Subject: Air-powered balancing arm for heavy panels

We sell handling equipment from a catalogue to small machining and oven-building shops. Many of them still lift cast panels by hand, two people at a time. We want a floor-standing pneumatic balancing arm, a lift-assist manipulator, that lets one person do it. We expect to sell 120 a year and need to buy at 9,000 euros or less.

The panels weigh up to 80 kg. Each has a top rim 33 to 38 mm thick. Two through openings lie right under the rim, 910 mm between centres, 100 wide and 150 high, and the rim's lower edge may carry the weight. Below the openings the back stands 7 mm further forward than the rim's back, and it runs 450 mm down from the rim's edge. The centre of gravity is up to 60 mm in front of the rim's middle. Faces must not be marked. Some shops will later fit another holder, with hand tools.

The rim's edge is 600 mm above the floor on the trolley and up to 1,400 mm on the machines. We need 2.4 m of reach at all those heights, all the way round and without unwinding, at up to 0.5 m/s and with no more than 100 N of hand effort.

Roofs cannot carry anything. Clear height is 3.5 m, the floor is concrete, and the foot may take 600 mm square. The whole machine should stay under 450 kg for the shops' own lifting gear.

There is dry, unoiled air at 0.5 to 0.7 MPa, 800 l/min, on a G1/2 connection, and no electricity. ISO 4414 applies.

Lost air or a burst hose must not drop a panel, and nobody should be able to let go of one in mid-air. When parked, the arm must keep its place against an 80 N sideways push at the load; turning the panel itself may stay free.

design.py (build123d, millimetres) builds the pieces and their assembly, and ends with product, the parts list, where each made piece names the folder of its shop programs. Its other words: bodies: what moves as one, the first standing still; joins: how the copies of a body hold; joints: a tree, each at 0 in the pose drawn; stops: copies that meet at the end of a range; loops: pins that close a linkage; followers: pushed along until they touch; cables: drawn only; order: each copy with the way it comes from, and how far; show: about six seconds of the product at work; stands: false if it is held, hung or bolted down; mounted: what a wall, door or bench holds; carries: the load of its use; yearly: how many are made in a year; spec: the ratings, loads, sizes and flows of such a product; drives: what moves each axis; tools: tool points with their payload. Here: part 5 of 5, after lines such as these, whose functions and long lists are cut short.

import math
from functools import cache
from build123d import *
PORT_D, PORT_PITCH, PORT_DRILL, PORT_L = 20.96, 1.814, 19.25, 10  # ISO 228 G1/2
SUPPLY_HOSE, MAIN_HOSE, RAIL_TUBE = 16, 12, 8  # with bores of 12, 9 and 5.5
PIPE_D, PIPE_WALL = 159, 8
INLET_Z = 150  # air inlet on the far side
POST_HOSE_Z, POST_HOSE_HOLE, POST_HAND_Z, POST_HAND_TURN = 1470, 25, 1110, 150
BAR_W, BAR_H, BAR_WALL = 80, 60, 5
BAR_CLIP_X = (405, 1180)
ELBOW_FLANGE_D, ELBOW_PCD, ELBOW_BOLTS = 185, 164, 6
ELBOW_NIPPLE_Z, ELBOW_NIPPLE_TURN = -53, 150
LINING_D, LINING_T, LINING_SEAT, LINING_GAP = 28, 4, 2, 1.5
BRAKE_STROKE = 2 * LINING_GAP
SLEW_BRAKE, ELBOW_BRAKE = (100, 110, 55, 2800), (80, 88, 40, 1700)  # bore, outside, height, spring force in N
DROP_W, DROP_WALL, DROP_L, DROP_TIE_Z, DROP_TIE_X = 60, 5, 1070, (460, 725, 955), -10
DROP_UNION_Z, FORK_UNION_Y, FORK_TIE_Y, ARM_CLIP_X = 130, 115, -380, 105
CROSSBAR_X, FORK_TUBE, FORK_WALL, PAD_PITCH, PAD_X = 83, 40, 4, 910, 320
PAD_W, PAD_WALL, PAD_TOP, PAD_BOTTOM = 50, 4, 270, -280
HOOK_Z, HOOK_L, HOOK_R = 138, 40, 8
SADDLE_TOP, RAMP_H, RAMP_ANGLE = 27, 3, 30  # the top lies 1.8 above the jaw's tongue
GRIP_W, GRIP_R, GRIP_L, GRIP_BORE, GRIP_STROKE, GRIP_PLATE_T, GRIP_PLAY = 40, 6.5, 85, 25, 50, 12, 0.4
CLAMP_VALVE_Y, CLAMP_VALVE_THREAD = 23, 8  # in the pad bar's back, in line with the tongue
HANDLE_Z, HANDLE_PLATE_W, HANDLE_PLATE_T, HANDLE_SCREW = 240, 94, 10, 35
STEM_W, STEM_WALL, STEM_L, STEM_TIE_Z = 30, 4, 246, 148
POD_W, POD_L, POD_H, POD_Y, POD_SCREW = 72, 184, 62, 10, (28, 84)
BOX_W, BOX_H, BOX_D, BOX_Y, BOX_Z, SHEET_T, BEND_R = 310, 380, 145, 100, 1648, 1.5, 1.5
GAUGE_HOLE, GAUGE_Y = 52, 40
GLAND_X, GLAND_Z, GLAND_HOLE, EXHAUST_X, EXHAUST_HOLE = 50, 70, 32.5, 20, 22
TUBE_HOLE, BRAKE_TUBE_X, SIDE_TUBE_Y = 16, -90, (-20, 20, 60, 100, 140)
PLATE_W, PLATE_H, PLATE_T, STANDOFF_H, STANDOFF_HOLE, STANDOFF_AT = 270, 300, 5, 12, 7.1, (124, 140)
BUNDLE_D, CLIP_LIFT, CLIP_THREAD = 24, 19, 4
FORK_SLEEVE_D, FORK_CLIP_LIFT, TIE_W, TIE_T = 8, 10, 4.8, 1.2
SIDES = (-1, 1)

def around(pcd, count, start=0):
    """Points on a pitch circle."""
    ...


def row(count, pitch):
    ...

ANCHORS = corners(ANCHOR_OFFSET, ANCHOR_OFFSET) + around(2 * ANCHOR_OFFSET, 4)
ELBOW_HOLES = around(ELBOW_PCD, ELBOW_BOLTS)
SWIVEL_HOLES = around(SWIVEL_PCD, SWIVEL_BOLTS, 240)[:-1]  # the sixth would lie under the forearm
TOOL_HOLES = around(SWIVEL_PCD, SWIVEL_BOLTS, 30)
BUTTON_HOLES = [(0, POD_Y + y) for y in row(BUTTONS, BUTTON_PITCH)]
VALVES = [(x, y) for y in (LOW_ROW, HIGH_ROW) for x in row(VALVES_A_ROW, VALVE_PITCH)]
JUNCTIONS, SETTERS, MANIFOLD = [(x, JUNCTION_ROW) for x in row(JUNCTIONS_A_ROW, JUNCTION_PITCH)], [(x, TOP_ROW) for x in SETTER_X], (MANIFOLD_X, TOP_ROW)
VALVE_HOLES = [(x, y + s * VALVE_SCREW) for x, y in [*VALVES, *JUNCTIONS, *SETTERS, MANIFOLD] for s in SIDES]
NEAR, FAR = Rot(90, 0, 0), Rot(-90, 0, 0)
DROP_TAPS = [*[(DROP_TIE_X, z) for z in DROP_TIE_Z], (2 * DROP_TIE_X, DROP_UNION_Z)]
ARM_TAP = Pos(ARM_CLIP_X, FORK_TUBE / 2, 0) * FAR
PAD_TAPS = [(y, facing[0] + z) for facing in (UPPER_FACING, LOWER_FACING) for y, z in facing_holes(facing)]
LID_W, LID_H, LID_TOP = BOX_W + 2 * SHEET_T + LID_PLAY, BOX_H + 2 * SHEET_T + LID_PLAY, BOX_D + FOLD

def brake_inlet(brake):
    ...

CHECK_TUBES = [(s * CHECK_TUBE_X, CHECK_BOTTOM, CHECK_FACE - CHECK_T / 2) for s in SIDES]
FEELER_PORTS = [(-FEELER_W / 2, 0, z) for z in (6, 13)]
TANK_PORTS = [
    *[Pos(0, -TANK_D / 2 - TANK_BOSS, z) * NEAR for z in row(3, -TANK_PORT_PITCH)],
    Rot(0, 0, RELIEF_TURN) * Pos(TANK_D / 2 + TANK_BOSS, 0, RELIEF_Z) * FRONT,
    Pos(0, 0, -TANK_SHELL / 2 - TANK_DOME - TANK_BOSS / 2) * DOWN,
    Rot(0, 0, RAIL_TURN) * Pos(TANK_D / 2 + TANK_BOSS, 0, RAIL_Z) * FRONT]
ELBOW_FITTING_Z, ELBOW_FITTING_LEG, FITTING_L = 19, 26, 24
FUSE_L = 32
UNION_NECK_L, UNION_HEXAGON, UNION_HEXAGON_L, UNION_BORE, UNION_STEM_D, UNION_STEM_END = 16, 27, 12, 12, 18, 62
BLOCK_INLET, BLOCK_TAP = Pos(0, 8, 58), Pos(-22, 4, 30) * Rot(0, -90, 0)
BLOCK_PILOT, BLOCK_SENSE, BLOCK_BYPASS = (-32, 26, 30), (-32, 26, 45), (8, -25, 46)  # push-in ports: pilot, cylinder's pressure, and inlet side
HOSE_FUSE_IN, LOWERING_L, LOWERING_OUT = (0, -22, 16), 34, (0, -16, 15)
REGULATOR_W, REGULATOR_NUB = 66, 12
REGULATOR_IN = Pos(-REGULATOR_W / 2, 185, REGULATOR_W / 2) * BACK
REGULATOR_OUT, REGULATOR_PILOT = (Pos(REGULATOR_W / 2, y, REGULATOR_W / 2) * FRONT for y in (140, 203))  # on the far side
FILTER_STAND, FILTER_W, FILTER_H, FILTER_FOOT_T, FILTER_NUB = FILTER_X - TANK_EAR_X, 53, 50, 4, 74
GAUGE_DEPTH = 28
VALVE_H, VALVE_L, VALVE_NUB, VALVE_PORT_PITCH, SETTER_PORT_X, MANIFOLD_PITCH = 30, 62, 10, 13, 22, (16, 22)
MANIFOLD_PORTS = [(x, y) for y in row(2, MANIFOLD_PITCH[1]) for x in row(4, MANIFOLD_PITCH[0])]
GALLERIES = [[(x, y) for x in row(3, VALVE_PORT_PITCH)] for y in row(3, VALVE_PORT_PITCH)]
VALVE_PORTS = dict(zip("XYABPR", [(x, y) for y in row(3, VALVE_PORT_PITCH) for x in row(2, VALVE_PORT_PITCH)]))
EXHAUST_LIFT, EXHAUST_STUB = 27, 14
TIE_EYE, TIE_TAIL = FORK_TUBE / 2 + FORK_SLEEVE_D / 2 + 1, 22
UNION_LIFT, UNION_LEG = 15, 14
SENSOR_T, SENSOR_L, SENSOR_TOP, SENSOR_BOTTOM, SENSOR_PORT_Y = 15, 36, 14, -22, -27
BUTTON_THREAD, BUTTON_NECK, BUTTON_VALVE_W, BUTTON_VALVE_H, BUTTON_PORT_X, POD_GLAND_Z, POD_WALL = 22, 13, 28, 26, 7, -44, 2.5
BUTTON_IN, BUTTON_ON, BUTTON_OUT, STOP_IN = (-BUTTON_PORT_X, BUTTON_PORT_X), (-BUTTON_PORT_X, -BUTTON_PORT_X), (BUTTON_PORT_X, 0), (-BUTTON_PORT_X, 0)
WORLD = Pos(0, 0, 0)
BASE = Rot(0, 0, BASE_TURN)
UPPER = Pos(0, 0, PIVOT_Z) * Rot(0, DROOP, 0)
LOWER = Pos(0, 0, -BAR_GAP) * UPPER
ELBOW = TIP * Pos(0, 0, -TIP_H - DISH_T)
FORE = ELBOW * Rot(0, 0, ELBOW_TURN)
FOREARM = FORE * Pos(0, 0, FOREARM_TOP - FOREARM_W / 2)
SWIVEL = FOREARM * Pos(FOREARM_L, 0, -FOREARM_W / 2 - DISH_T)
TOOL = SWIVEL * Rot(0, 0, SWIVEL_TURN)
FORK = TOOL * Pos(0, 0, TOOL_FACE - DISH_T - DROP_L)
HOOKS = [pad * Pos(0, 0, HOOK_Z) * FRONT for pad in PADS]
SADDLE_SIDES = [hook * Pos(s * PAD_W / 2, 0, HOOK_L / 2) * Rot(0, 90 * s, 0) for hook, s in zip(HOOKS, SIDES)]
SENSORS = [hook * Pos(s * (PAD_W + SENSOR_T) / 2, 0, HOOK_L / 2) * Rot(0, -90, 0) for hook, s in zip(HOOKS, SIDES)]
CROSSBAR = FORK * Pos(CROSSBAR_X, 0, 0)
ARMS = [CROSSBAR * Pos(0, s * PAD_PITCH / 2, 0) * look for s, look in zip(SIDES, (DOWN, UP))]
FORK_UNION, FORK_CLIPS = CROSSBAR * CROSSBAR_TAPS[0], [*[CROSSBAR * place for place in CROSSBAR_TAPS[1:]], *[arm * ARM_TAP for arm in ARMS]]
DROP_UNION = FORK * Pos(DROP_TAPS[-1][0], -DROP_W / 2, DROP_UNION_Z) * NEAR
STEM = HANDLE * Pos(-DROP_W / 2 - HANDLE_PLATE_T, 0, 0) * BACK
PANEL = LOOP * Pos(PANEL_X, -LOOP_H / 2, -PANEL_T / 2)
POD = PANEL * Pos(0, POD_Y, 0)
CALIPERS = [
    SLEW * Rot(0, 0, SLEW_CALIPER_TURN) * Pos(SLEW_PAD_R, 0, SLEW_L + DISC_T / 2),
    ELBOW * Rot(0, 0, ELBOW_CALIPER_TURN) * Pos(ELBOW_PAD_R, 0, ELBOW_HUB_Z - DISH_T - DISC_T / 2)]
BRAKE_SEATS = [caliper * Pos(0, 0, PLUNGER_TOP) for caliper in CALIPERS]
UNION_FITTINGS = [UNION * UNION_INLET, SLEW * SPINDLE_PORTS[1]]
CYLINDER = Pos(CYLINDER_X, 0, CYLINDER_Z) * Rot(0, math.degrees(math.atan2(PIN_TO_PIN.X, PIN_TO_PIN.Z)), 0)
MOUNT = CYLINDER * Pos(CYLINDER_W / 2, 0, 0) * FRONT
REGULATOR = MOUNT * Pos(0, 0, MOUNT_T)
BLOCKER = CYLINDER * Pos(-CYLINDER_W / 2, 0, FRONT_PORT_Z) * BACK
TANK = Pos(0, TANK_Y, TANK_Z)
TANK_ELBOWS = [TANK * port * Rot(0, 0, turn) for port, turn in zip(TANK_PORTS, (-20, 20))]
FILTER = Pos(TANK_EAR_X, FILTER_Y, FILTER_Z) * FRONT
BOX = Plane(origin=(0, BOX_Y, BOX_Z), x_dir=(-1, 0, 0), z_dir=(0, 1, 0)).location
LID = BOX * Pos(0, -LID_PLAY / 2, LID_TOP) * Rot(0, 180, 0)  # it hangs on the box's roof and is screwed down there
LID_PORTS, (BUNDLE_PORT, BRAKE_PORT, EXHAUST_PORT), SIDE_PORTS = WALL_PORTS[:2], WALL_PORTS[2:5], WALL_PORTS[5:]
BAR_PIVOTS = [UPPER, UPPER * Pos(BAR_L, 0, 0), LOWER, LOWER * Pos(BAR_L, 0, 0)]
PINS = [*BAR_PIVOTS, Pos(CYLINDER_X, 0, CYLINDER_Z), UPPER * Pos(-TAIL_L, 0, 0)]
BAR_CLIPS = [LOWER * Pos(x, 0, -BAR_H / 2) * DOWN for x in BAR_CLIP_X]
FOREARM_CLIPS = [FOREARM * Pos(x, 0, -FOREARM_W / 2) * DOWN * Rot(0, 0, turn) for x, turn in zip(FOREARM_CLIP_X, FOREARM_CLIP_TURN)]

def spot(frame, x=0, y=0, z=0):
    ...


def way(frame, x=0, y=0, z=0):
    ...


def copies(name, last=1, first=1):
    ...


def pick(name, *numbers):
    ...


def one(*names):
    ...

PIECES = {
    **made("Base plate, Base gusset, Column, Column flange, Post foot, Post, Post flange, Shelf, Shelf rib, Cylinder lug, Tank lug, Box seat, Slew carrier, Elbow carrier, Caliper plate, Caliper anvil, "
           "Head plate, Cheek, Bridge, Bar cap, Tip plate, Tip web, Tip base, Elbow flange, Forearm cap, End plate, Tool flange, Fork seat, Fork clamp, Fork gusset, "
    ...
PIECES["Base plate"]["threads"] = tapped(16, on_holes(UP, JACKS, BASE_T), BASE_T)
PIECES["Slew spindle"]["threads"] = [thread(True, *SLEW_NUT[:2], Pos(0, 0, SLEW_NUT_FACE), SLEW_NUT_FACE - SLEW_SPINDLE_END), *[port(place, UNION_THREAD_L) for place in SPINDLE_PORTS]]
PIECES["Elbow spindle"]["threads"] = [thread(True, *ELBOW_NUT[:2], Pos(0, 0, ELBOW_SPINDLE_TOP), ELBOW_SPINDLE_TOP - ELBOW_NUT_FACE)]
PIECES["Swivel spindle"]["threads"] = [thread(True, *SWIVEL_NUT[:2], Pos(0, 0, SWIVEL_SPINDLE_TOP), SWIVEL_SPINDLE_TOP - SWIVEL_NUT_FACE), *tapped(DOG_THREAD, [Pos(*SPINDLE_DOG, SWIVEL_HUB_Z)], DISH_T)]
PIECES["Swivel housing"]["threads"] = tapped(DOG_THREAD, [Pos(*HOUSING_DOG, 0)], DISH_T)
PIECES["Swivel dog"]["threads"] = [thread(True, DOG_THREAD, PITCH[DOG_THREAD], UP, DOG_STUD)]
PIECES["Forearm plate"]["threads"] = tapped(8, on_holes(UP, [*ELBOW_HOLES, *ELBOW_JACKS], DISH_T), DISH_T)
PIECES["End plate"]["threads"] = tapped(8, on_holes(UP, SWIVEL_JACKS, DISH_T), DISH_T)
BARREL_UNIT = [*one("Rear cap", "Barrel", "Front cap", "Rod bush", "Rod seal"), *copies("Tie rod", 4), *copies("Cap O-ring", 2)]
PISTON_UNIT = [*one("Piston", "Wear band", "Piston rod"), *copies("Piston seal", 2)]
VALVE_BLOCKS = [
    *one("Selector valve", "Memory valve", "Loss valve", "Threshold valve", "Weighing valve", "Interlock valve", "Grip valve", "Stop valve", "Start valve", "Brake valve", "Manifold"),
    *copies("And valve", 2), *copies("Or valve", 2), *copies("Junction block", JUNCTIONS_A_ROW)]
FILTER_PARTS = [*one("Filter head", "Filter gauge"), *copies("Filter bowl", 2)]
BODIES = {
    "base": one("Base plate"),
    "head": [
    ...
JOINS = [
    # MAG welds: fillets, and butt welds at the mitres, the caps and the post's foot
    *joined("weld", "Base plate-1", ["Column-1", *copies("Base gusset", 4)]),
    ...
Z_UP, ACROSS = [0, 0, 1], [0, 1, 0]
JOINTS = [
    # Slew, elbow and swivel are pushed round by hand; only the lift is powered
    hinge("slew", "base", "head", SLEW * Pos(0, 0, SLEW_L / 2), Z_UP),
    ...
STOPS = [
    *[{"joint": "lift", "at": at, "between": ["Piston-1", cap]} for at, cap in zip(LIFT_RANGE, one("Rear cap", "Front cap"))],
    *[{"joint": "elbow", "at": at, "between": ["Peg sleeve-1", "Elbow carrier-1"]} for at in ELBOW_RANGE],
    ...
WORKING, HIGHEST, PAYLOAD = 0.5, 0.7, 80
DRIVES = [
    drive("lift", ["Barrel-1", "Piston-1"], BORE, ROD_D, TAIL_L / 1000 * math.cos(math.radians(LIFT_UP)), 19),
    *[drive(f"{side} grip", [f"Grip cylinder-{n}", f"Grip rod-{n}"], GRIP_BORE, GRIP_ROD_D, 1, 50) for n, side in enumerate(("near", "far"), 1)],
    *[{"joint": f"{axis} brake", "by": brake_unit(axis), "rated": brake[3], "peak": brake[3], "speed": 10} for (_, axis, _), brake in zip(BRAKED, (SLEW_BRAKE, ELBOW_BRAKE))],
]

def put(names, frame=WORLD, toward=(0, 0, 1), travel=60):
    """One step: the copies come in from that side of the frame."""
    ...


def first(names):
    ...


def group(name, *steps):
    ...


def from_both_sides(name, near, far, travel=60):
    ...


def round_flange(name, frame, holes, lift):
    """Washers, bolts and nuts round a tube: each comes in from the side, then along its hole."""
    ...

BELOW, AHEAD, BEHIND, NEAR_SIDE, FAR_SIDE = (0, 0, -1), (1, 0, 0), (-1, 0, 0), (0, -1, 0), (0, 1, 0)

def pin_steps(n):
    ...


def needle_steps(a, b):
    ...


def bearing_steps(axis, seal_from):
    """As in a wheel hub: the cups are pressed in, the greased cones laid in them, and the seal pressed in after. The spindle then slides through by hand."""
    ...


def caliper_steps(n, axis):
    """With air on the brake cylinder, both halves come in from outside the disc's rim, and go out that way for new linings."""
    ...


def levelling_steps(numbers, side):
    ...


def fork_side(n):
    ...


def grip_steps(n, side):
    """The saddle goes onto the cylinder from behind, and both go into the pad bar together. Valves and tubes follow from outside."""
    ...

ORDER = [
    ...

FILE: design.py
    # Head and bars
    group("head", first("Head plate-1"), put(copies("Cheek", 2))),
    put("@head"), put(copies("Head bolt", 4), travel=70), put(copies("Head nut", 4), toward=BELOW),
    group("lower bar", first("Lower bar-1"), put(pick("Bar boss", 3, 4), toward=NEAR_SIDE, travel=100), put("Bar cap-2", LOWER, AHEAD), put("Bar cap-3", LOWER, BEHIND),
          *needle_steps(3, 4), put(copies("Hose clip", 2), LOWER, BELOW)),
    put("@lower bar", LOWER, AHEAD, 180), *pin_steps(3),
    group("upper bar", first("Upper bar-1"), put(pick("Bar boss", 1, 2), toward=NEAR_SIDE, travel=100), put("Bar cap-1", UPPER, AHEAD),
          put("Tail stay-1", toward=FAR_SIDE, travel=100), put("Tail screw-1", toward=NEAR_SIDE), *from_both_sides("Tail boss", (1,), (2,)), *needle_steps(1, 2)),
    put("@upper bar", travel=260), *pin_steps(1),
    put("Bridge-1"), *from_both_sides("Bridge screw", (1, 3, 5), (2, 4, 6)),
    # Lift cylinder
    group("cylinder", first([*BARREL_UNIT, *PISTON_UNIT]), put("Rod nut-1", CYLINDER, travel=70), put("Rod eye-1", CYLINDER), put("Blocking valve-1", BLOCKER), put("Hose fuse-1", BLOCKER),
          put(one("Lowering valve", "Exhaust fuse"), toward=FAR_SIDE), put("Silencer-1", toward=FAR_SIDE),
          put("Regulator bracket-1", MOUNT), put(copies("Bracket screw", 2), MOUNT), put("Precision regulator-1", MOUNT), put(copies("Regulator screw", 2), MOUNT, travel=90),
          put("Regulator fitting-1", toward=NEAR_SIDE), put("Rise fuse-1", toward=FAR_SIDE)),
    put("@cylinder", toward=BEHIND, travel=300), *pin_steps(5), *pin_steps(6),
    # Forearm, elbow and tip bracket
    group("elbow housing", first("Elbow housing-1"), put("Elbow flange-1"), put("Elbow carrier-1", toward=FAR_SIDE), put(copies("Guide bush", 4, 3)), *bearing_steps("Elbow", BELOW),
          put("Grease nipple-2", Rot(0, 0, ELBOW_NIPPLE_TURN), AHEAD)),
    group("elbow spindle", first("Elbow spindle-1"), put("Elbow hub-1", travel=130), put("Elbow peg-1"), put("Peg sleeve-1")),
    group("tip bracket", first("Tip base-1"), put(copies("Tip plate", 2)), put("Tip web-1", toward=AHEAD), put(copies("Tip stay", 2), toward=BEHIND, travel=100),
        *from_both_sides("Tip screw", (1, 3), (2, 4))),
    group("swivel spindle", first("Swivel spindle-1"), put("Swivel dog-2")),
    group("swivel", first("Swivel housing-1"), *bearing_steps("Swivel", BELOW), put("Swivel dog-1", toward=BELOW), put("@swivel spindle", toward=BELOW, travel=90),
          put("Swivel tab washer-1"), put("Swivel nut-1")),
    group("forearm", first("Forearm-1"), put("Forearm cap-1", FORE, BEHIND), put("Forearm cap-2", FORE, AHEAD), put("Forearm plate-1"), put("End plate-1", toward=BELOW),
          put(copies("Hose clip", 5, 3), toward=BELOW), *levelling_steps((1, 2), BELOW), *levelling_steps((3, 4), Z_UP),
          put("Elbow disc-1"), put("@elbow spindle"), put(copies("Hub screw", ELBOW_BOLTS)), put("@elbow housing", travel=130),
          put("Elbow tab washer-1"), put("Elbow nut-1"), put("@tip bracket"), put(copies("Elbow bolt", ELBOW_BOLTS)), *round_flange("Elbow bolt nut", ELBOW, ELBOW_HOLES, -12),
          *caliper_steps(2, "elbow"), put("@swivel", toward=BELOW), put(copies("Swivel bolt", len(SWIVEL_HOLES)), travel=70), *round_flange("Swivel bolt nut", SWIVEL, SWIVEL_HOLES, -12)),
    put("@forearm", UPPER, AHEAD, 160), *pin_steps(2), *pin_steps(4),
    # Drop tube, fork and handle
    group("drop tube", first("Stub-1"), put("Drop tube-1"), put("Fork seat-1", FORK, AHEAD), put("Tool flange-1"),
          put(copies("Fork dowel", 2), FORK, AHEAD), put([*copies("Hose tie", 3), "Tube union-1"], FORK, NEAR_SIDE)),
    put("@drop tube", toward=BELOW), *round_flange("Tool bolt", TOOL, TOOL_HOLES, -50), *round_flange("Tool bolt nut", TOOL, TOOL_HOLES, 10.5),
    group("fork", first("Crossbar-1"), *fork_side(1), *fork_side(2), put("Tube union-2"), *[put(f"Tube clip-{n}", clip) for n, clip in enumerate(FORK_CLIPS, 1)],
          {"put": one("Cable tie"), "in_place": "tied"}, *[step for n, side in enumerate(SADDLE_SIDES, 1) for step in grip_steps(n, side)],
          put([*copies("Upper facing", 2), *copies("Lower facing", 2)], FORK, AHEAD, 90), put(copies("Facing screw", 2 * len(PAD_TAPS)), FORK, AHEAD, 100),
          put(copies("Jaw", 2), FORK, AHEAD), put(copies("Jaw sleeve", 4), FORK, AHEAD), put(copies("Jaw screw", 4), FORK, AHEAD)),
    put("@fork", FORK, AHEAD), put("Fork clamp-1", FORK, AHEAD), put(copies("Fork screw", 4), FORK, AHEAD, 80),
    group("handle", first("Handle seat-1"), put("Handle stem-1", STEM), put("Stem cap-1", STEM), put("Handle loop-1", STEM), put("Button panel-1", PANEL), put("Hose tie-4", FORK, NEAR_SIDE),
          put(one("Button", "Release button", "Brake button", "Stop button"), PANEL), put([*copies("Button valve", 3), "Stop button valve-1"], PANEL, BELOW),
          put("Button pod-1", PANEL, BELOW), put(copies("Pod screw", 4), PANEL), put("Pod gland-1", PANEL, FAR_SIDE)),
    put("@handle", FORK, BEHIND), put("Handle clamp-1", FORK, AHEAD), put(copies("Handle screw", 4), FORK, AHEAD, 100),
    # Tank, filter and control box
    group("tank", first("Air tank-1"), put(one("Tank outlet", "Tank check valve", "Tank plug"), toward=NEAR_SIDE), put("Relief valve-1", TANK_PORTS[3]), put("Drain cock-1", toward=BELOW),
          put("Rail fitting-1", TANK_PORTS[5])),
    put("@tank", toward=NEAR_SIDE), put(pick("Tank screw", 1, 2), toward=BEHIND, travel=40), put(pick("Tank screw", 3, 4), toward=AHEAD),
    put(FILTER_PARTS, toward=AHEAD), put(copies("Filter screw", 2), toward=AHEAD, travel=110),
    group("valve plate", first("Valve plate-1"), put([*VALVE_BLOCKS, *copies("Setting regulator", 2)], BOX),
        put(copies("Valve screw", len(VALVE_HOLES)), BOX, travel=100)),
    group("box", first("Control box-1"), put(copies("Standoff", 4), BOX, BELOW), put(copies("Clinch nut", 2), toward=BELOW, travel=20),
          put(one("Bundle gland", "Box grommet"), toward=BELOW), put("Gland nut-1", travel=20), put(copies("Box grommet", 6, 2), toward=BEHIND), put("Vent-1", toward=AHEAD),
          put("Exhaust cleaner-1"), put("Exhaust nut-1", toward=BELOW, travel=20)),
    put("@box", BOX), put(copies("Box screw", 4), BOX, travel=170), put("@valve plate", BOX, travel=150), put(copies("Plate screw", 4), BOX, travel=150),
    group("lid", first("Box lid-1"), put("Box gauge-1", BOX), put("Gauge ring-1", LID)),
    put("@lid", BOX), put(copies("Lid screw", 2)),
]


# ---------------------------------------------------------------- hoses

SLEEVE, BLACK_TUBE, GREY_TUBE, BLUE_TUBE = "black rubber", "black plastic", "#8c8c88 plastic", "#2f6fc0 plastic"
ABOVE, HOSE_BEND = (0, 0, 1), 3.6  # bend radius of laid tubes, in diameters


def at(body, frame, point=(0, 0, 0), toward=None):
    """A station of a hose; a port, grommet or clip gives it its direction."""
    return [body, spot(frame, *point), toward and way(frame, *toward)]


def laid(body, frame, d, *points):
    """Stations of a tube that runs straight from corner to corner, with a bend at each."""
    points = [Vector(p) for p in points]
    legs = [(b - a).normalized() for a, b in zip(points, points[1:])]
    stations = [(points[0], legs[0])]
    for corner, before, after in zip(points[1:], legs, legs[1:]):
        reach = HOSE_BEND * d * math.tan(math.radians(before.get_angle(after)) / 2)
        stations += [(corner - before * reach, before), (corner + after * reach, after)]
    return [at(body, frame, tuple(point), tuple(leg)) for point, leg in [*stations, (points[-1], legs[-1])]]


def hose(d, finish, *stations):
    """Where it hangs free, a hose takes its direction from the stations on both sides."""
    points = [Vector(station[1]) for station in stations]
    for k, station in enumerate(stations):
        if not station[2]:
            back, ahead = points[k] - points[k - 1], points[k + 1] - points[k]
            station[2] = way(WORLD, *(back.normalized() * ahead.length + ahead.normalized() * back.length))
    return {"d": d, "finish": finish, "through": list(stations)}


def tank_port(n, outward):
    return at("head", TANK_ELBOWS[n], (0, -ELBOW_FITTING_LEG, ELBOW_FITTING_Z), (0, -outward, 0))


def through_clip(body, frame, toward, lift=CLIP_LIFT, half=15):
    """Two stations, at both ends of a clip that stands on the frame's z."""
    return [at(body, frame, (s * half * toward[0], s * half * toward[1], lift), toward) for s in SIDES]


# In the box
PORT_TOP = STANDOFF_H + PLATE_T + VALVE_H + VALVE_NUB
BRAKE, EITHER, LOSS, PRESSED, WEIGHING, INTERLOCK, GRIP, BOTH, MEMORY, START, STOP, SELECTOR, GATE, THRESHOLD = (
    {name: (x + u, y + v) for name, (u, v) in VALVE_PORTS.items()} for x, y in VALVES)
BRAKES, NEAR_ON, RUN, RELEASE, FAR_ON, HOLDING, TAKE, UNLOADED, RAIL_SPUR, RELEASE_SPUR, SENSE, INCH = (
    [(x + u, y + v) for u, v in gallery] for x, y in JUNCTIONS for gallery in GALLERIES)
EMPTY, LOADED = ([(x + s * SETTER_PORT_X, y) for s in SIDES] for x, y in SETTERS)
RAIL = [(MANIFOLD[0] + x, MANIFOLD[1] + y) for x, y in MANIFOLD_PORTS]
CORES = [(GLAND_X + x, GLAND_Z + z) for x, z in around(16, 9)]


def jumper(a, b, height):
    return hose(4, BLUE_TUBE, *laid("head", BOX, 4, (*a, PORT_TOP), (*a, height), (*b, height), (*b, PORT_TOP)))


def to_floor(d, port_at, x, z, height, end=-BOX_H / 2):
    """From a port over the valves and down to the box's floor."""
    return laid("head", BOX, d, (*port_at, PORT_TOP), (*port_at, height), (x, -135, height), (x, -170, z), (x, end, z))


def to_side(d, port_at, y, height):
    return laid("head", BOX, d, (*port_at, PORT_TOP), (*port_at, height), (BOX_W / 2 - 30, y, GLAND_Z), (BOX_W / 2 + 5, y, GLAND_Z))


def pad_tube(side, lane, *points):
    """From a port behind the pad bar, given from the grip cylinder's origin, down to the sleeve on the fork's arm."""
    x, _, z = points[-1]
    return hose(3, BLACK_TUBE, *laid("tool", HOOKS[SIDES.index(side)], 3, *points, (x, -52, z), (side * 30 + lane, -92, z), (side * 31 + lane, -122, -PAD_W - 12)))


def grip_tubes(side):
    """Jaw shut and jaw open from the check valve; supply and signal from the clamp valve."""
    valve = [((-x, CLAMP_VALVE_Y, -PAD_W - z), (12 - x + 4 * k, CLAMP_VALVE_Y, -PAD_W - z)) for k, (x, _, z) in enumerate(FEELER_PORTS)]
    return [*[pad_tube(side, place[0] / 2, place) for place in CHECK_TUBES], *[pad_tube(side, 2, *points) for points in valve]]


def along_arm(side):
    """From the clip on the outside of a fork arm up to that side's presence valve."""
    y, n = side * (PAD_PITCH / 2 + FORK_TUBE / 2 + FORK_CLIP_LIFT), SIDES.index(side)
    return [*through_clip("tool", ARMS[n] * ARM_TAP, AHEAD, FORK_CLIP_LIFT, 35), at("tool", FORK, (275, y + side * 3, 60), ABOVE),
            at("tool", SENSORS[n], (-HOOK_L / 2, SENSOR_PORT_Y, 0), AHEAD)]


def presence_loop(sensor):
    """The signal leaves the presence valve's front and turns back under it to the sleeve."""
    turn, under = HOOK_L / 2 + 12, SENSOR_PORT_Y - 23
    return hose(3, BLACK_TUBE, *laid("tool", sensor, 3, (HOOK_L / 2, SENSOR_PORT_Y), (turn, SENSOR_PORT_Y), (turn, under), (-45, under), (-60, under - 14)))


def through_union(frame):
    return [at("tool", frame, (s * UNION_LEG, 0, UNION_LIFT), AHEAD) for s in SIDES]


def button_port(n, port_at):
    return (port_at[0], BUTTON_HOLES[n][1] - POD_Y + port_at[1])


def button_tube(n, port_at, u, w):
    """From a place in the pod's gland to a port of one button valve."""
    end, z = button_port(n, port_at), POD_GLAND_Z + w
    return hose(3, BLUE_TUBE, *laid("tool", POD, 3, (u, POD_L / 2, z), (u, POD_L / 2 - 14, z), (*end, z), (*end, -BUTTON_VALVE_H)))


def button_link(n, port_at):
    """Supply from one button valve to the next."""
    ends = button_port(n, port_at), button_port(n - 1, BUTTON_IN)
    return hose(3, BLUE_TUBE, *laid("tool", POD, 3, (*ends[0], -BUTTON_VALVE_H), *[(*end, -BUTTON_VALVE_H - 12) for end in ends], (*ends[1], -BUTTON_VALVE_H)))


def column_coil(low, high, radius=45, turns=1, count=12):
    """Slack inside the column, so that the hose can be drawn out of its fittings."""
    return [at("base", BASE * Rot(0, 0, 360 * turns * k / count), (radius * math.sin(math.pi * k / count), 0, low + (high - low) * k / count)) for k in range(2, count - 1)]


UNION_IN, UNION_OUT = ((fitting * Pos(0, 0, FITTING_L)).position.Z for fitting in UNION_FITTINGS)
COIL_Z, BUNDLE_END = INLET_Z + 60, (-205, -34, HANDLE_Z)
(DROP_IN, DROP_OUT), (FORK_IN, FORK_OUT) = through_union(DROP_UNION), through_union(FORK_UNION)

# One rail feeds all: works air, 0.5 to 0.7 MPa, 700 l/min at full lifting speed, at the G1/2 inlet valve. There are no electrics.
#   Supply        inlet valve > 16 hose > rotary union > bore of the slew spindle > 16 hose > filter and regulator > 12 hose > check valve > tank > 12 hose >
#                 precision regulator. The rail has a port of its own on the tank > 8 tube > manifold > the lid's gauge, both setting regulators, stop P,
#                 grip P, memory P, loss P and the handle. A full-speed lift on 0.5 MPa leaves it 0.44
#   Lift          precision regulator > rise fuse > 12 hose > hose fuse > blocking valve > rod side; the other side breathes through the exhaust fuse and the silencer.
#                 The fuses shut at 0.7 m/s of the loaded fork: the hose fuse falling, the other two rising. The lowering valve is a slow way round the blocking valve
#   Balance       setting regulators > selector R (empty, 0.19 MPa) and P (loaded, 0.34 MPa); selector A > 6 tube > pilot of the precision regulator, in half a second.
#                 Loaded is set to the work in hand, here the full 80 kg, and the weighing valve 0.03 under it
#   Clamped       on each pad bar, handle supply > clamp valve (the jaw is home) > presence valve (the rim lies on the saddle, at the facing) > near or far signal
#   Memory        near and far > and valve 1 > memory X sets loaded: memory A > selector X. It stays set when one signal goes. Memory Y, which overrides, comes from
#                 loss A: that is the release button (loss R) while near or far > or valve 1 holds loss X, and the rail (loss P) once the work has left both sides
#   Matching      cylinder > 0.5 jet > 4 tube > weighing X and threshold X. Memory A > weighing P; memory B > threshold P, threshold A > weighing R. So weighing A is on
#                 only if loaded is chosen and the cylinder is above 0.31 MPa, or empty and it is under 0.22. Weighing A and run > and valve 2 > pilot of the
#                 blocking valve. No change of balance reaches the cylinder as a step, and a lost signal leaves the load hanging on trapped air
#   Inching       grip or release button > or valve 2 > 6 tube > lowering valve: only while a button is held, the cylinder fills or empties toward the chosen balance
#                 and never past it. That takes 0.4 to 2.4 s; a part that is too light rises, and one in mid-air sinks, at about 0.2 m/s
#   Grip          grip button > grip X; grip A shuts the jaws and grip B opens them; grip R > exhaust cleaner. A check valve on each cylinder keeps its jaw shut without air
#   Release       release button > interlock P; threshold A > interlock X; interlock A > grip Y. The jaws open where they stand, as soon as the arm carries no load:
#                 at once if it never took one. Letting go of the button before that chooses loaded again
#   Run           handle supply > stop button, open until pressed > looped through the brake, release and grip buttons > stop X; stop A > start P; start A is run
#   Stop          stop button, a broken handle tube or a rail under 0.38 MPa drop stop A, and stop B > start Y latches that: the blocking valve shuts and the springs
#                 set both brakes. Only a fresh press of grip or release > start X starts again; release also lowers a load on the tank's air when the supply has failed
#   Brakes        run > brake P; brake A > 6 tube to the slew caliper and 4 tube to the elbow caliper frees them; brake button > brake X vents both
#   The bundle holds a 6 tube for the handle supply and nine 4 tubes: stop, grip, release, brake, near signal, far signal, jaws shut, jaws open and elbow brake.
#   Its tubes, their tees and the reducers to 3 are drawn as one sleeve, and the four 3 tubes to each pad bar as one of 8
CABLES = [
    hose(SUPPLY_HOSE, BLUE_TUBE, *laid("base", BASE, SUPPLY_HOSE, (0, PIPE_D / 2 - PORT_L, INLET_Z), (0, 0, INLET_Z), (0, 0, COIL_Z)), *column_coil(COIL_Z, UNION_IN),
         at("base", BASE, (0, 0, UNION_IN), ABOVE)),
    hose(SUPPLY_HOSE, BLACK_TUBE, *laid("head", WORLD, SUPPLY_HOSE, (0, 0, UNION_OUT), (0, 0, POST_HOSE_Z), (PIPE_D / 2 + 2, 0, POST_HOSE_Z)),
         at("head", WORLD, (138, 6, 1528), ABOVE), at("head", WORLD, (116, 52, 1680), ABOVE), at("head", FILTER, (FILTER_NUB + 1, 0, FILTER_STAND), BEHIND)),
    hose(MAIN_HOSE, BLACK_TUBE, at("head", FILTER, (-FILTER_NUB, -28, FILTER_STAND), NEAR_SIDE), at("head", WORLD, (114, -200, 1580)), at("head", WORLD, (94, -290, 1505)),
         at("head", WORLD, (35, -340, 1580)), tank_port(1, -1)),
    hose(MAIN_HOSE, BLACK_TUBE, tank_port(0, 1), at("head", WORLD, (-54, -335, 1700)), at("head", WORLD, (-130, -260, 1655)), at("barrel", WORLD, (-195, -140, 1627)),
         at("barrel", REGULATOR * REGULATOR_IN, (0, 0, FITTING_L), BELOW)),
    hose(MAIN_HOSE, BLACK_TUBE, at("barrel", REGULATOR * REGULATOR_OUT, (0, 0, FUSE_L), ABOVE), at("barrel", CYLINDER, (90, 125, 155)), at("barrel", CYLINDER, (0, 135, 205)),
         at("barrel", CYLINDER, (-135, 95, 305)), at("barrel", CYLINDER, (-170, 25, 380)), at("barrel", BLOCKER * BLOCK_INLET, HOSE_FUSE_IN, FAR_SIDE)),
    hose(6, BLACK_TUBE, at("barrel", BLOCKER * BLOCK_TAP, LOWERING_OUT, NEAR_SIDE), at("barrel", BLOCKER, (-37, -25, 30), NEAR_SIDE), at("barrel", BLOCKER, (-14.5, -49, 38), (45, 0, 16)),
         at("barrel", BLOCKER, BLOCK_BYPASS, FAR_SIDE)),
    hose(RAIL_TUBE, BLACK_TUBE, *to_side(RAIL_TUBE, RAIL[6], SIDE_TUBE_Y[0], 116), at("head", WORLD, (-195, 135, 1628), NEAR_SIDE), at("head", WORLD, (-165, 60, 1628)),
         at("head", WORLD, (-135, -20, 1630)), at("head", WORLD, (-128, -110, 1630), NEAR_SIDE), at("head", TANK * TANK_PORTS[5], (0, 0, FITTING_L), BELOW)),
    hose(6, BLACK_TUBE, *to_side(6, SELECTOR["A"], SIDE_TUBE_Y[1], 96), at("barrel", REGULATOR * REGULATOR_PILOT, (0, 0, REGULATOR_NUB), BELOW)),
    hose(6, BLACK_TUBE, *to_side(6, INCH[2], SIDE_TUBE_Y[2], 124), at("barrel", CYLINDER, (20, 150, 300)), at("barrel", CYLINDER, (-95, 120, 435)), at("barrel", BLOCKER * BLOCK_TAP, (0, 0, LOWERING_L), BELOW)),
    hose(6, BLACK_TUBE, *to_side(6, GATE["A"], SIDE_TUBE_Y[3], 102), at("barrel", CYLINDER, (20, 150, 340)), at("barrel", CYLINDER, (-95, 110, 460)), at("barrel", BLOCKER, BLOCK_PILOT, AHEAD)),

    hose(4, BLACK_TUBE, *to_side(4, SENSE[2], SIDE_TUBE_Y[4], 130), at("barrel", CYLINDER, (20, 160, 380)), at("barrel", CYLINDER, (-110, 115, 465)), at("barrel", BLOCKER, BLOCK_SENSE, AHEAD)),
    hose(6, BLACK_TUBE, *to_floor(6, BRAKES[0], BRAKE_TUBE_X, GLAND_Z, 82, -BOX_H / 2 - 5), at("head", WORLD, (60, 150, 1385)), at("head", WORLD, (-50, 140, 1240)),
         at("head", CALIPERS[0], (0, 105, 135), BELOW), at("slew caliper", BRAKE_SEATS[0], brake_inlet(SLEW_BRAKE), NEAR_SIDE)),
    *[jumper(a, b, height) for a, b, height in (
        (RAIL[4], EMPTY[0], 118), (RAIL[5], LOADED[1], 134), (EMPTY[1], SELECTOR["R"], 74), (LOADED[0], SELECTOR["P"], 110), (HOLDING[1], SELECTOR["X"], 82),  # balance
        (RAIL[2], RAIL_SPUR[2], 116), (RAIL_SPUR[0], MEMORY["P"], 124), (NEAR_ON[0], BOTH["X"], 82), (FAR_ON[0], BOTH["Y"], 74), (BOTH["A"], MEMORY["X"], 94), (MEMORY["A"], HOLDING[0], 78),  # loaded is set
        (RAIL_SPUR[1], LOSS["P"], 98), (RELEASE[1], LOSS["R"], 86), (NEAR_ON[1], EITHER["X"], 80), (FAR_ON[2], EITHER["Y"], 120), (EITHER["A"], LOSS["X"], 78), (LOSS["A"], MEMORY["Y"], 102),  # and reset
        (SENSE[0], WEIGHING["X"], 80), (SENSE[1], THRESHOLD["X"], 78), (HOLDING[2], WEIGHING["P"], 84), (MEMORY["B"], THRESHOLD["P"], 84),  # matching
        (THRESHOLD["A"], UNLOADED[2], 90), (UNLOADED[0], WEIGHING["R"], 78), (WEIGHING["A"], GATE["Y"], 82),
        (TAKE[0], PRESSED["X"], 100), (RELEASE[2], RELEASE_SPUR[1], 136), (RELEASE_SPUR[0], PRESSED["Y"], 86), (PRESSED["A"], INCH[0], 88),  # inching
        (RAIL[1], GRIP["P"], 110), (TAKE[2], GRIP["X"], 74), (RELEASE_SPUR[2], INTERLOCK["P"], 88), (UNLOADED[1], INTERLOCK["X"], 74), (INTERLOCK["A"], GRIP["Y"], 98),  # grip and release
        (RAIL[0], STOP["P"], 84), (STOP["A"], START["P"], 76), (STOP["B"], START["Y"], 74), (INCH[1], START["X"], 74),  # stop and start
        (START["A"], RUN[0], 84), (RUN[2], GATE["X"], 88), (RUN[1], BRAKE["P"], 100), (BRAKE["A"], BRAKES[1], 74))],  # run and brakes
    # The gauge's tube has a loop, so that the lid comes off
    hose(4, BLUE_TUBE, *laid("head", BOX, 4, (*RAIL[7], PORT_TOP), (*RAIL[7], 88), (135, 165, 138), (-135, 165, 138), (-135, 110, 138), (0, GAUGE_Y, 90),
         (0, GAUGE_Y, LID_TOP - GAUGE_DEPTH))),
    hose(6, BLUE_TUBE, *laid("head", BOX, 6, (*GRIP["R"], PORT_TOP), (*GRIP["R"], 130), (EXHAUST_X, 85, 130), (EXHAUST_X, 150, GLAND_Z), (EXHAUST_X, BOX_H / 2 - EXHAUST_STUB, GLAND_Z))),
    hose(6, BLUE_TUBE, *to_floor(6, RAIL[3], GLAND_X, GLAND_Z, 124)),
    *[hose(4, BLUE_TUBE, *to_floor(4, port_at, *core, height)) for (port_at, height), core in zip((
        (STOP["X"], 94), (TAKE[1], 108), (FAR_ON[1], 132), (GRIP["B"], 116), (BRAKE["X"], 126), (BRAKES[2], 94), (NEAR_ON[2], 80), (RELEASE[0], 106), (GRIP["A"], 80)), CORES)],
    hose(BUNDLE_D, SLEEVE, at("head", BUNDLE_PORT, toward=ABOVE), at("head", BUNDLE_PORT, (0, 0, 30), ABOVE),
         at("head", WORLD, (20, 170, 1285)), at("head", WORLD, (140, 165, 1230)), at("head", WORLD, (296, 130, 1306)), at("head", WORLD, (360, 100, 1474)), at("head", WORLD, (332, 60, 1675)),
         at("lower bar", WORLD, (278, 10, 1948), ABOVE),
         *through_clip("lower bar", BAR_CLIPS[0], AHEAD), at("lower bar", LOWER, (790, 0, -58), AHEAD), *through_clip("lower bar", BAR_CLIPS[1], AHEAD),
         at("lower bar", WORLD, (1300, 35, 1785)), at("tip", WORLD, (1355, 150, 1660)), at("tip", FOREARM, (-255, -15, -75), BELOW), at("tip", FOREARM, (-172, -5, -162), AHEAD),
         at("tip", FOREARM, (-90, 3, -110), (1, 0, 1.8)), *[station for clip in FOREARM_CLIPS for station in through_clip("forearm", clip, AHEAD)],
         at("forearm", FOREARM, (945, -57, -21), (1, -0.7, 0.85)), at("forearm", FOREARM, (1025, -92, 16), (1, -0.15, 0)), at("forearm", FOREARM, (1108, -90, -24)),
         at("tool", FOREARM, (1142, -70, -125), (0, 0.1, -1)),
         *[station for x, z in reversed(DROP_TAPS[:-1]) for station in through_clip("tool", FORK * Pos(x, -DROP_W / 2, z) * NEAR, NEAR_SIDE, half=5)],
         at("tool", FORK, (-14, -63, 335), BELOW), at("tool", FORK, (-105, -51, 242), (-1, 0.3, 0)), at("tool", STEM, (STEM_W / 2 + CLIP_LIFT, 0, STEM_TIE_Z - 5), ABOVE),
         at("tool", FORK, BUNDLE_END, BEHIND)),
    hose(4, GREY_TUBE, at("lower bar", LOWER, (BAR_CLIP_X[1] + 20, 8, -BAR_H / 2 - CLIP_LIFT), AHEAD), at("lower bar", WORLD, (1298, 48, 1780)), at("tip", WORLD, (1355, 105, 1700)),
         at("elbow caliper", BRAKE_SEATS[1], brake_inlet(ELBOW_BRAKE), NEAR_SIDE)),
    # To the far pad bar, behind the drop tube, the crossbar and the arm
    hose(FORK_SLEEVE_D, SLEEVE, at("tool", FORK, (-14, -50, 440), BELOW), at("tool", FORK, (-38, -32, 400)), at("tool", FORK, (-38, 28, 350)), at("tool", FORK, (-10, 45, 290), BELOW),
         at("tool", FORK, (-10, 45, 110), BELOW), at("tool", FORK, (50, 50, 56), (1, 0.3, -0.2)), FORK_IN),
    hose(FORK_SLEEVE_D, SLEEVE, FORK_OUT, at("tool", FORK, (60, 170, 26)), *[station for clip in FORK_CLIPS[:2] for station in through_clip("tool", clip, AHEAD, FORK_CLIP_LIFT, 5)],
         at("tool", FORK, (52, 465, 0), FAR_SIDE), at("tool", FORK, (85, 493, 0), AHEAD), *along_arm(1)),
    # The near jaw's two tubes leave that sleeve for the union on the drop tube
    hose(6, SLEEVE, at("tool", FORK, (-10, 45, 185), BELOW), at("tool", FORK, (-42, 36, 145)), at("tool", FORK, (-60, -15, DROP_UNION_Z), NEAR_SIDE), DROP_IN),
    *[tube for side in SIDES for tube in grip_tubes(side)], *[presence_loop(sensor) for sensor in SENSORS],
    hose(10, SLEEVE, at("tool", FORK, BUNDLE_END, (-1, -2, 1)), at("tool", FORK, (-215, -82, 252), NEAR_SIDE), at("tool", POD, (0, POD_L / 2 + 20, POD_GLAND_Z), NEAR_SIDE),
         at("tool", POD, (0, POD_L / 2, POD_GLAND_Z), NEAR_SIDE)),
    button_tube(3, STOP_IN, -2, 2), button_link(3, BUTTON_OUT), button_link(2, BUTTON_ON), button_link(1, BUTTON_ON), button_tube(0, BUTTON_ON, -2, -2),
    button_tube(2, BUTTON_OUT, 1, 3), button_tube(1, BUTTON_OUT, 1, 0), button_tube(0, BUTTON_OUT, 1, -3),
    *[hose(3, GREY_TUBE, at("tool", FORK * Pos(0, y, 0), BUNDLE_END, BEHIND), at("tool", FORK, (-232, y - 45, 200), BELOW), at("tool", FORK, (-177, y - 48, 130)),
           at("tool", FORK, (-103, y - 45, 105)), at("tool", DROP_UNION, (-UNION_LEG, y, UNION_LIFT), AHEAD)) for y in row(2, 3.2)],
    hose(FORK_SLEEVE_D, BLACK_TUBE, DROP_OUT, at("tool", FORK, (50, -45, 132)), at("tool", FORK, (88, -50, 90)), at("tool", FORK, (80, -95, 48)),
         *[at("tool", CROSSBAR, (0, y, TIE_EYE), NEAR_SIDE) for y in (-250, FORK_TIE_Y)], at("tool", CROSSBAR, (0, -445, 28), NEAR_SIDE), at("tool", FORK, (97, -485, 18)), *along_arm(-1)),
]

product = {
    "name": "Pneumatic rigid-arm balancer with a two-pad fork",
    "yearly": 120,
    "pieces": PIECES,
    "bodies": BODIES,
    "joins": JOINS,
    "joints": JOINTS,
    "loops": [{"between": ["lower bar", "tip"], "at": spot(BAR_PIVOTS[3]), "axis": ACROSS}, {"between": ["rod", "upper bar"], "at": spot(PINS[5]), "axis": ACROSS}],
    "stops": STOPS,
    "drives": DRIVES,
    "followers": [{"joint": f"{side} clamp", "between": [f"Clamp plunger-{n}", f"Jaw tongue-{n}"], "toward": 1} for n, side in enumerate(("near", "far"), 1)],
    # The work is stepped like the facings. Its rim rests on the saddles and is clamped to the upper facings, and its face leans on the lower ones.
    # The tongues are cut for a rim of 33 to 38; a thicker one, up to 80, takes tongues that are longer by as much, and a spacer on each rod.
    # At the full 80 kg the jaws hold it three times over with its centre of gravity 70 in front of the saddles.
    "tools": [{"on": "Saddle-1", "at": spot(FORK, PAD_X + HOOK_L / 2, 0, HOOK_Z + SADDLE_TOP), "payload_kg": PAYLOAD}],
    "carries": [{"on": copies("Saddle", 2), "newtons": round(9.81 * PAYLOAD)}],
    "cables": CABLES,
    "order": ORDER,
    "stands": False,
    "mounted": ["Base plate-1", *copies("Anchor stud", len(ANCHORS))],
    "show": [
        {"move": {"near grip": GRIP_STROKE, "far grip": GRIP_STROKE}, "seconds": 0.4},
        {"move": {"near grip": 0, "far grip": 0}, "seconds": 0.4},
        {"move": {"lift": -40}, "seconds": 1.4},
        {"move": {"slew": -50, "elbow": 110, "swivel": -70}, "seconds": 1.6},
        {"move": {"lift": -15}, "seconds": 0.8},
        {"move": {"near grip": GRIP_STROKE, "far grip": GRIP_STROKE}, "seconds": 0.4},
        {"move": {"slew": 0, "elbow": 0, "swivel": 0, "lift": 0, "near grip": 0, "far grip": 0}, "seconds": 1.6},
        {"move": {"slew float": LINING_GAP, "elbow float": LINING_GAP, "slew brake": BRAKE_STROKE, "elbow brake": BRAKE_STROKE}, "seconds": 0.2},
    ],
    "spec": {
        "grams": 350000,
        "mates": [["Inlet valve-1", "G1/2"]],
        "flows": [
            {"of": "air", "bar": 10 * HIGHEST, "in": [0, 0, UNION_IN + 2], "out": [0, 0, UNION_OUT - 2], "bore": UNION_BORE - 1},
            {"of": "air", "bar": 10 * HIGHEST, "bore": 8, **{end: spot(elbow, 0, 2 - ELBOW_FITTING_LEG, ELBOW_FITTING_Z) for end, elbow in zip(("out", "in"), TANK_ELBOWS)}}],
    },
}
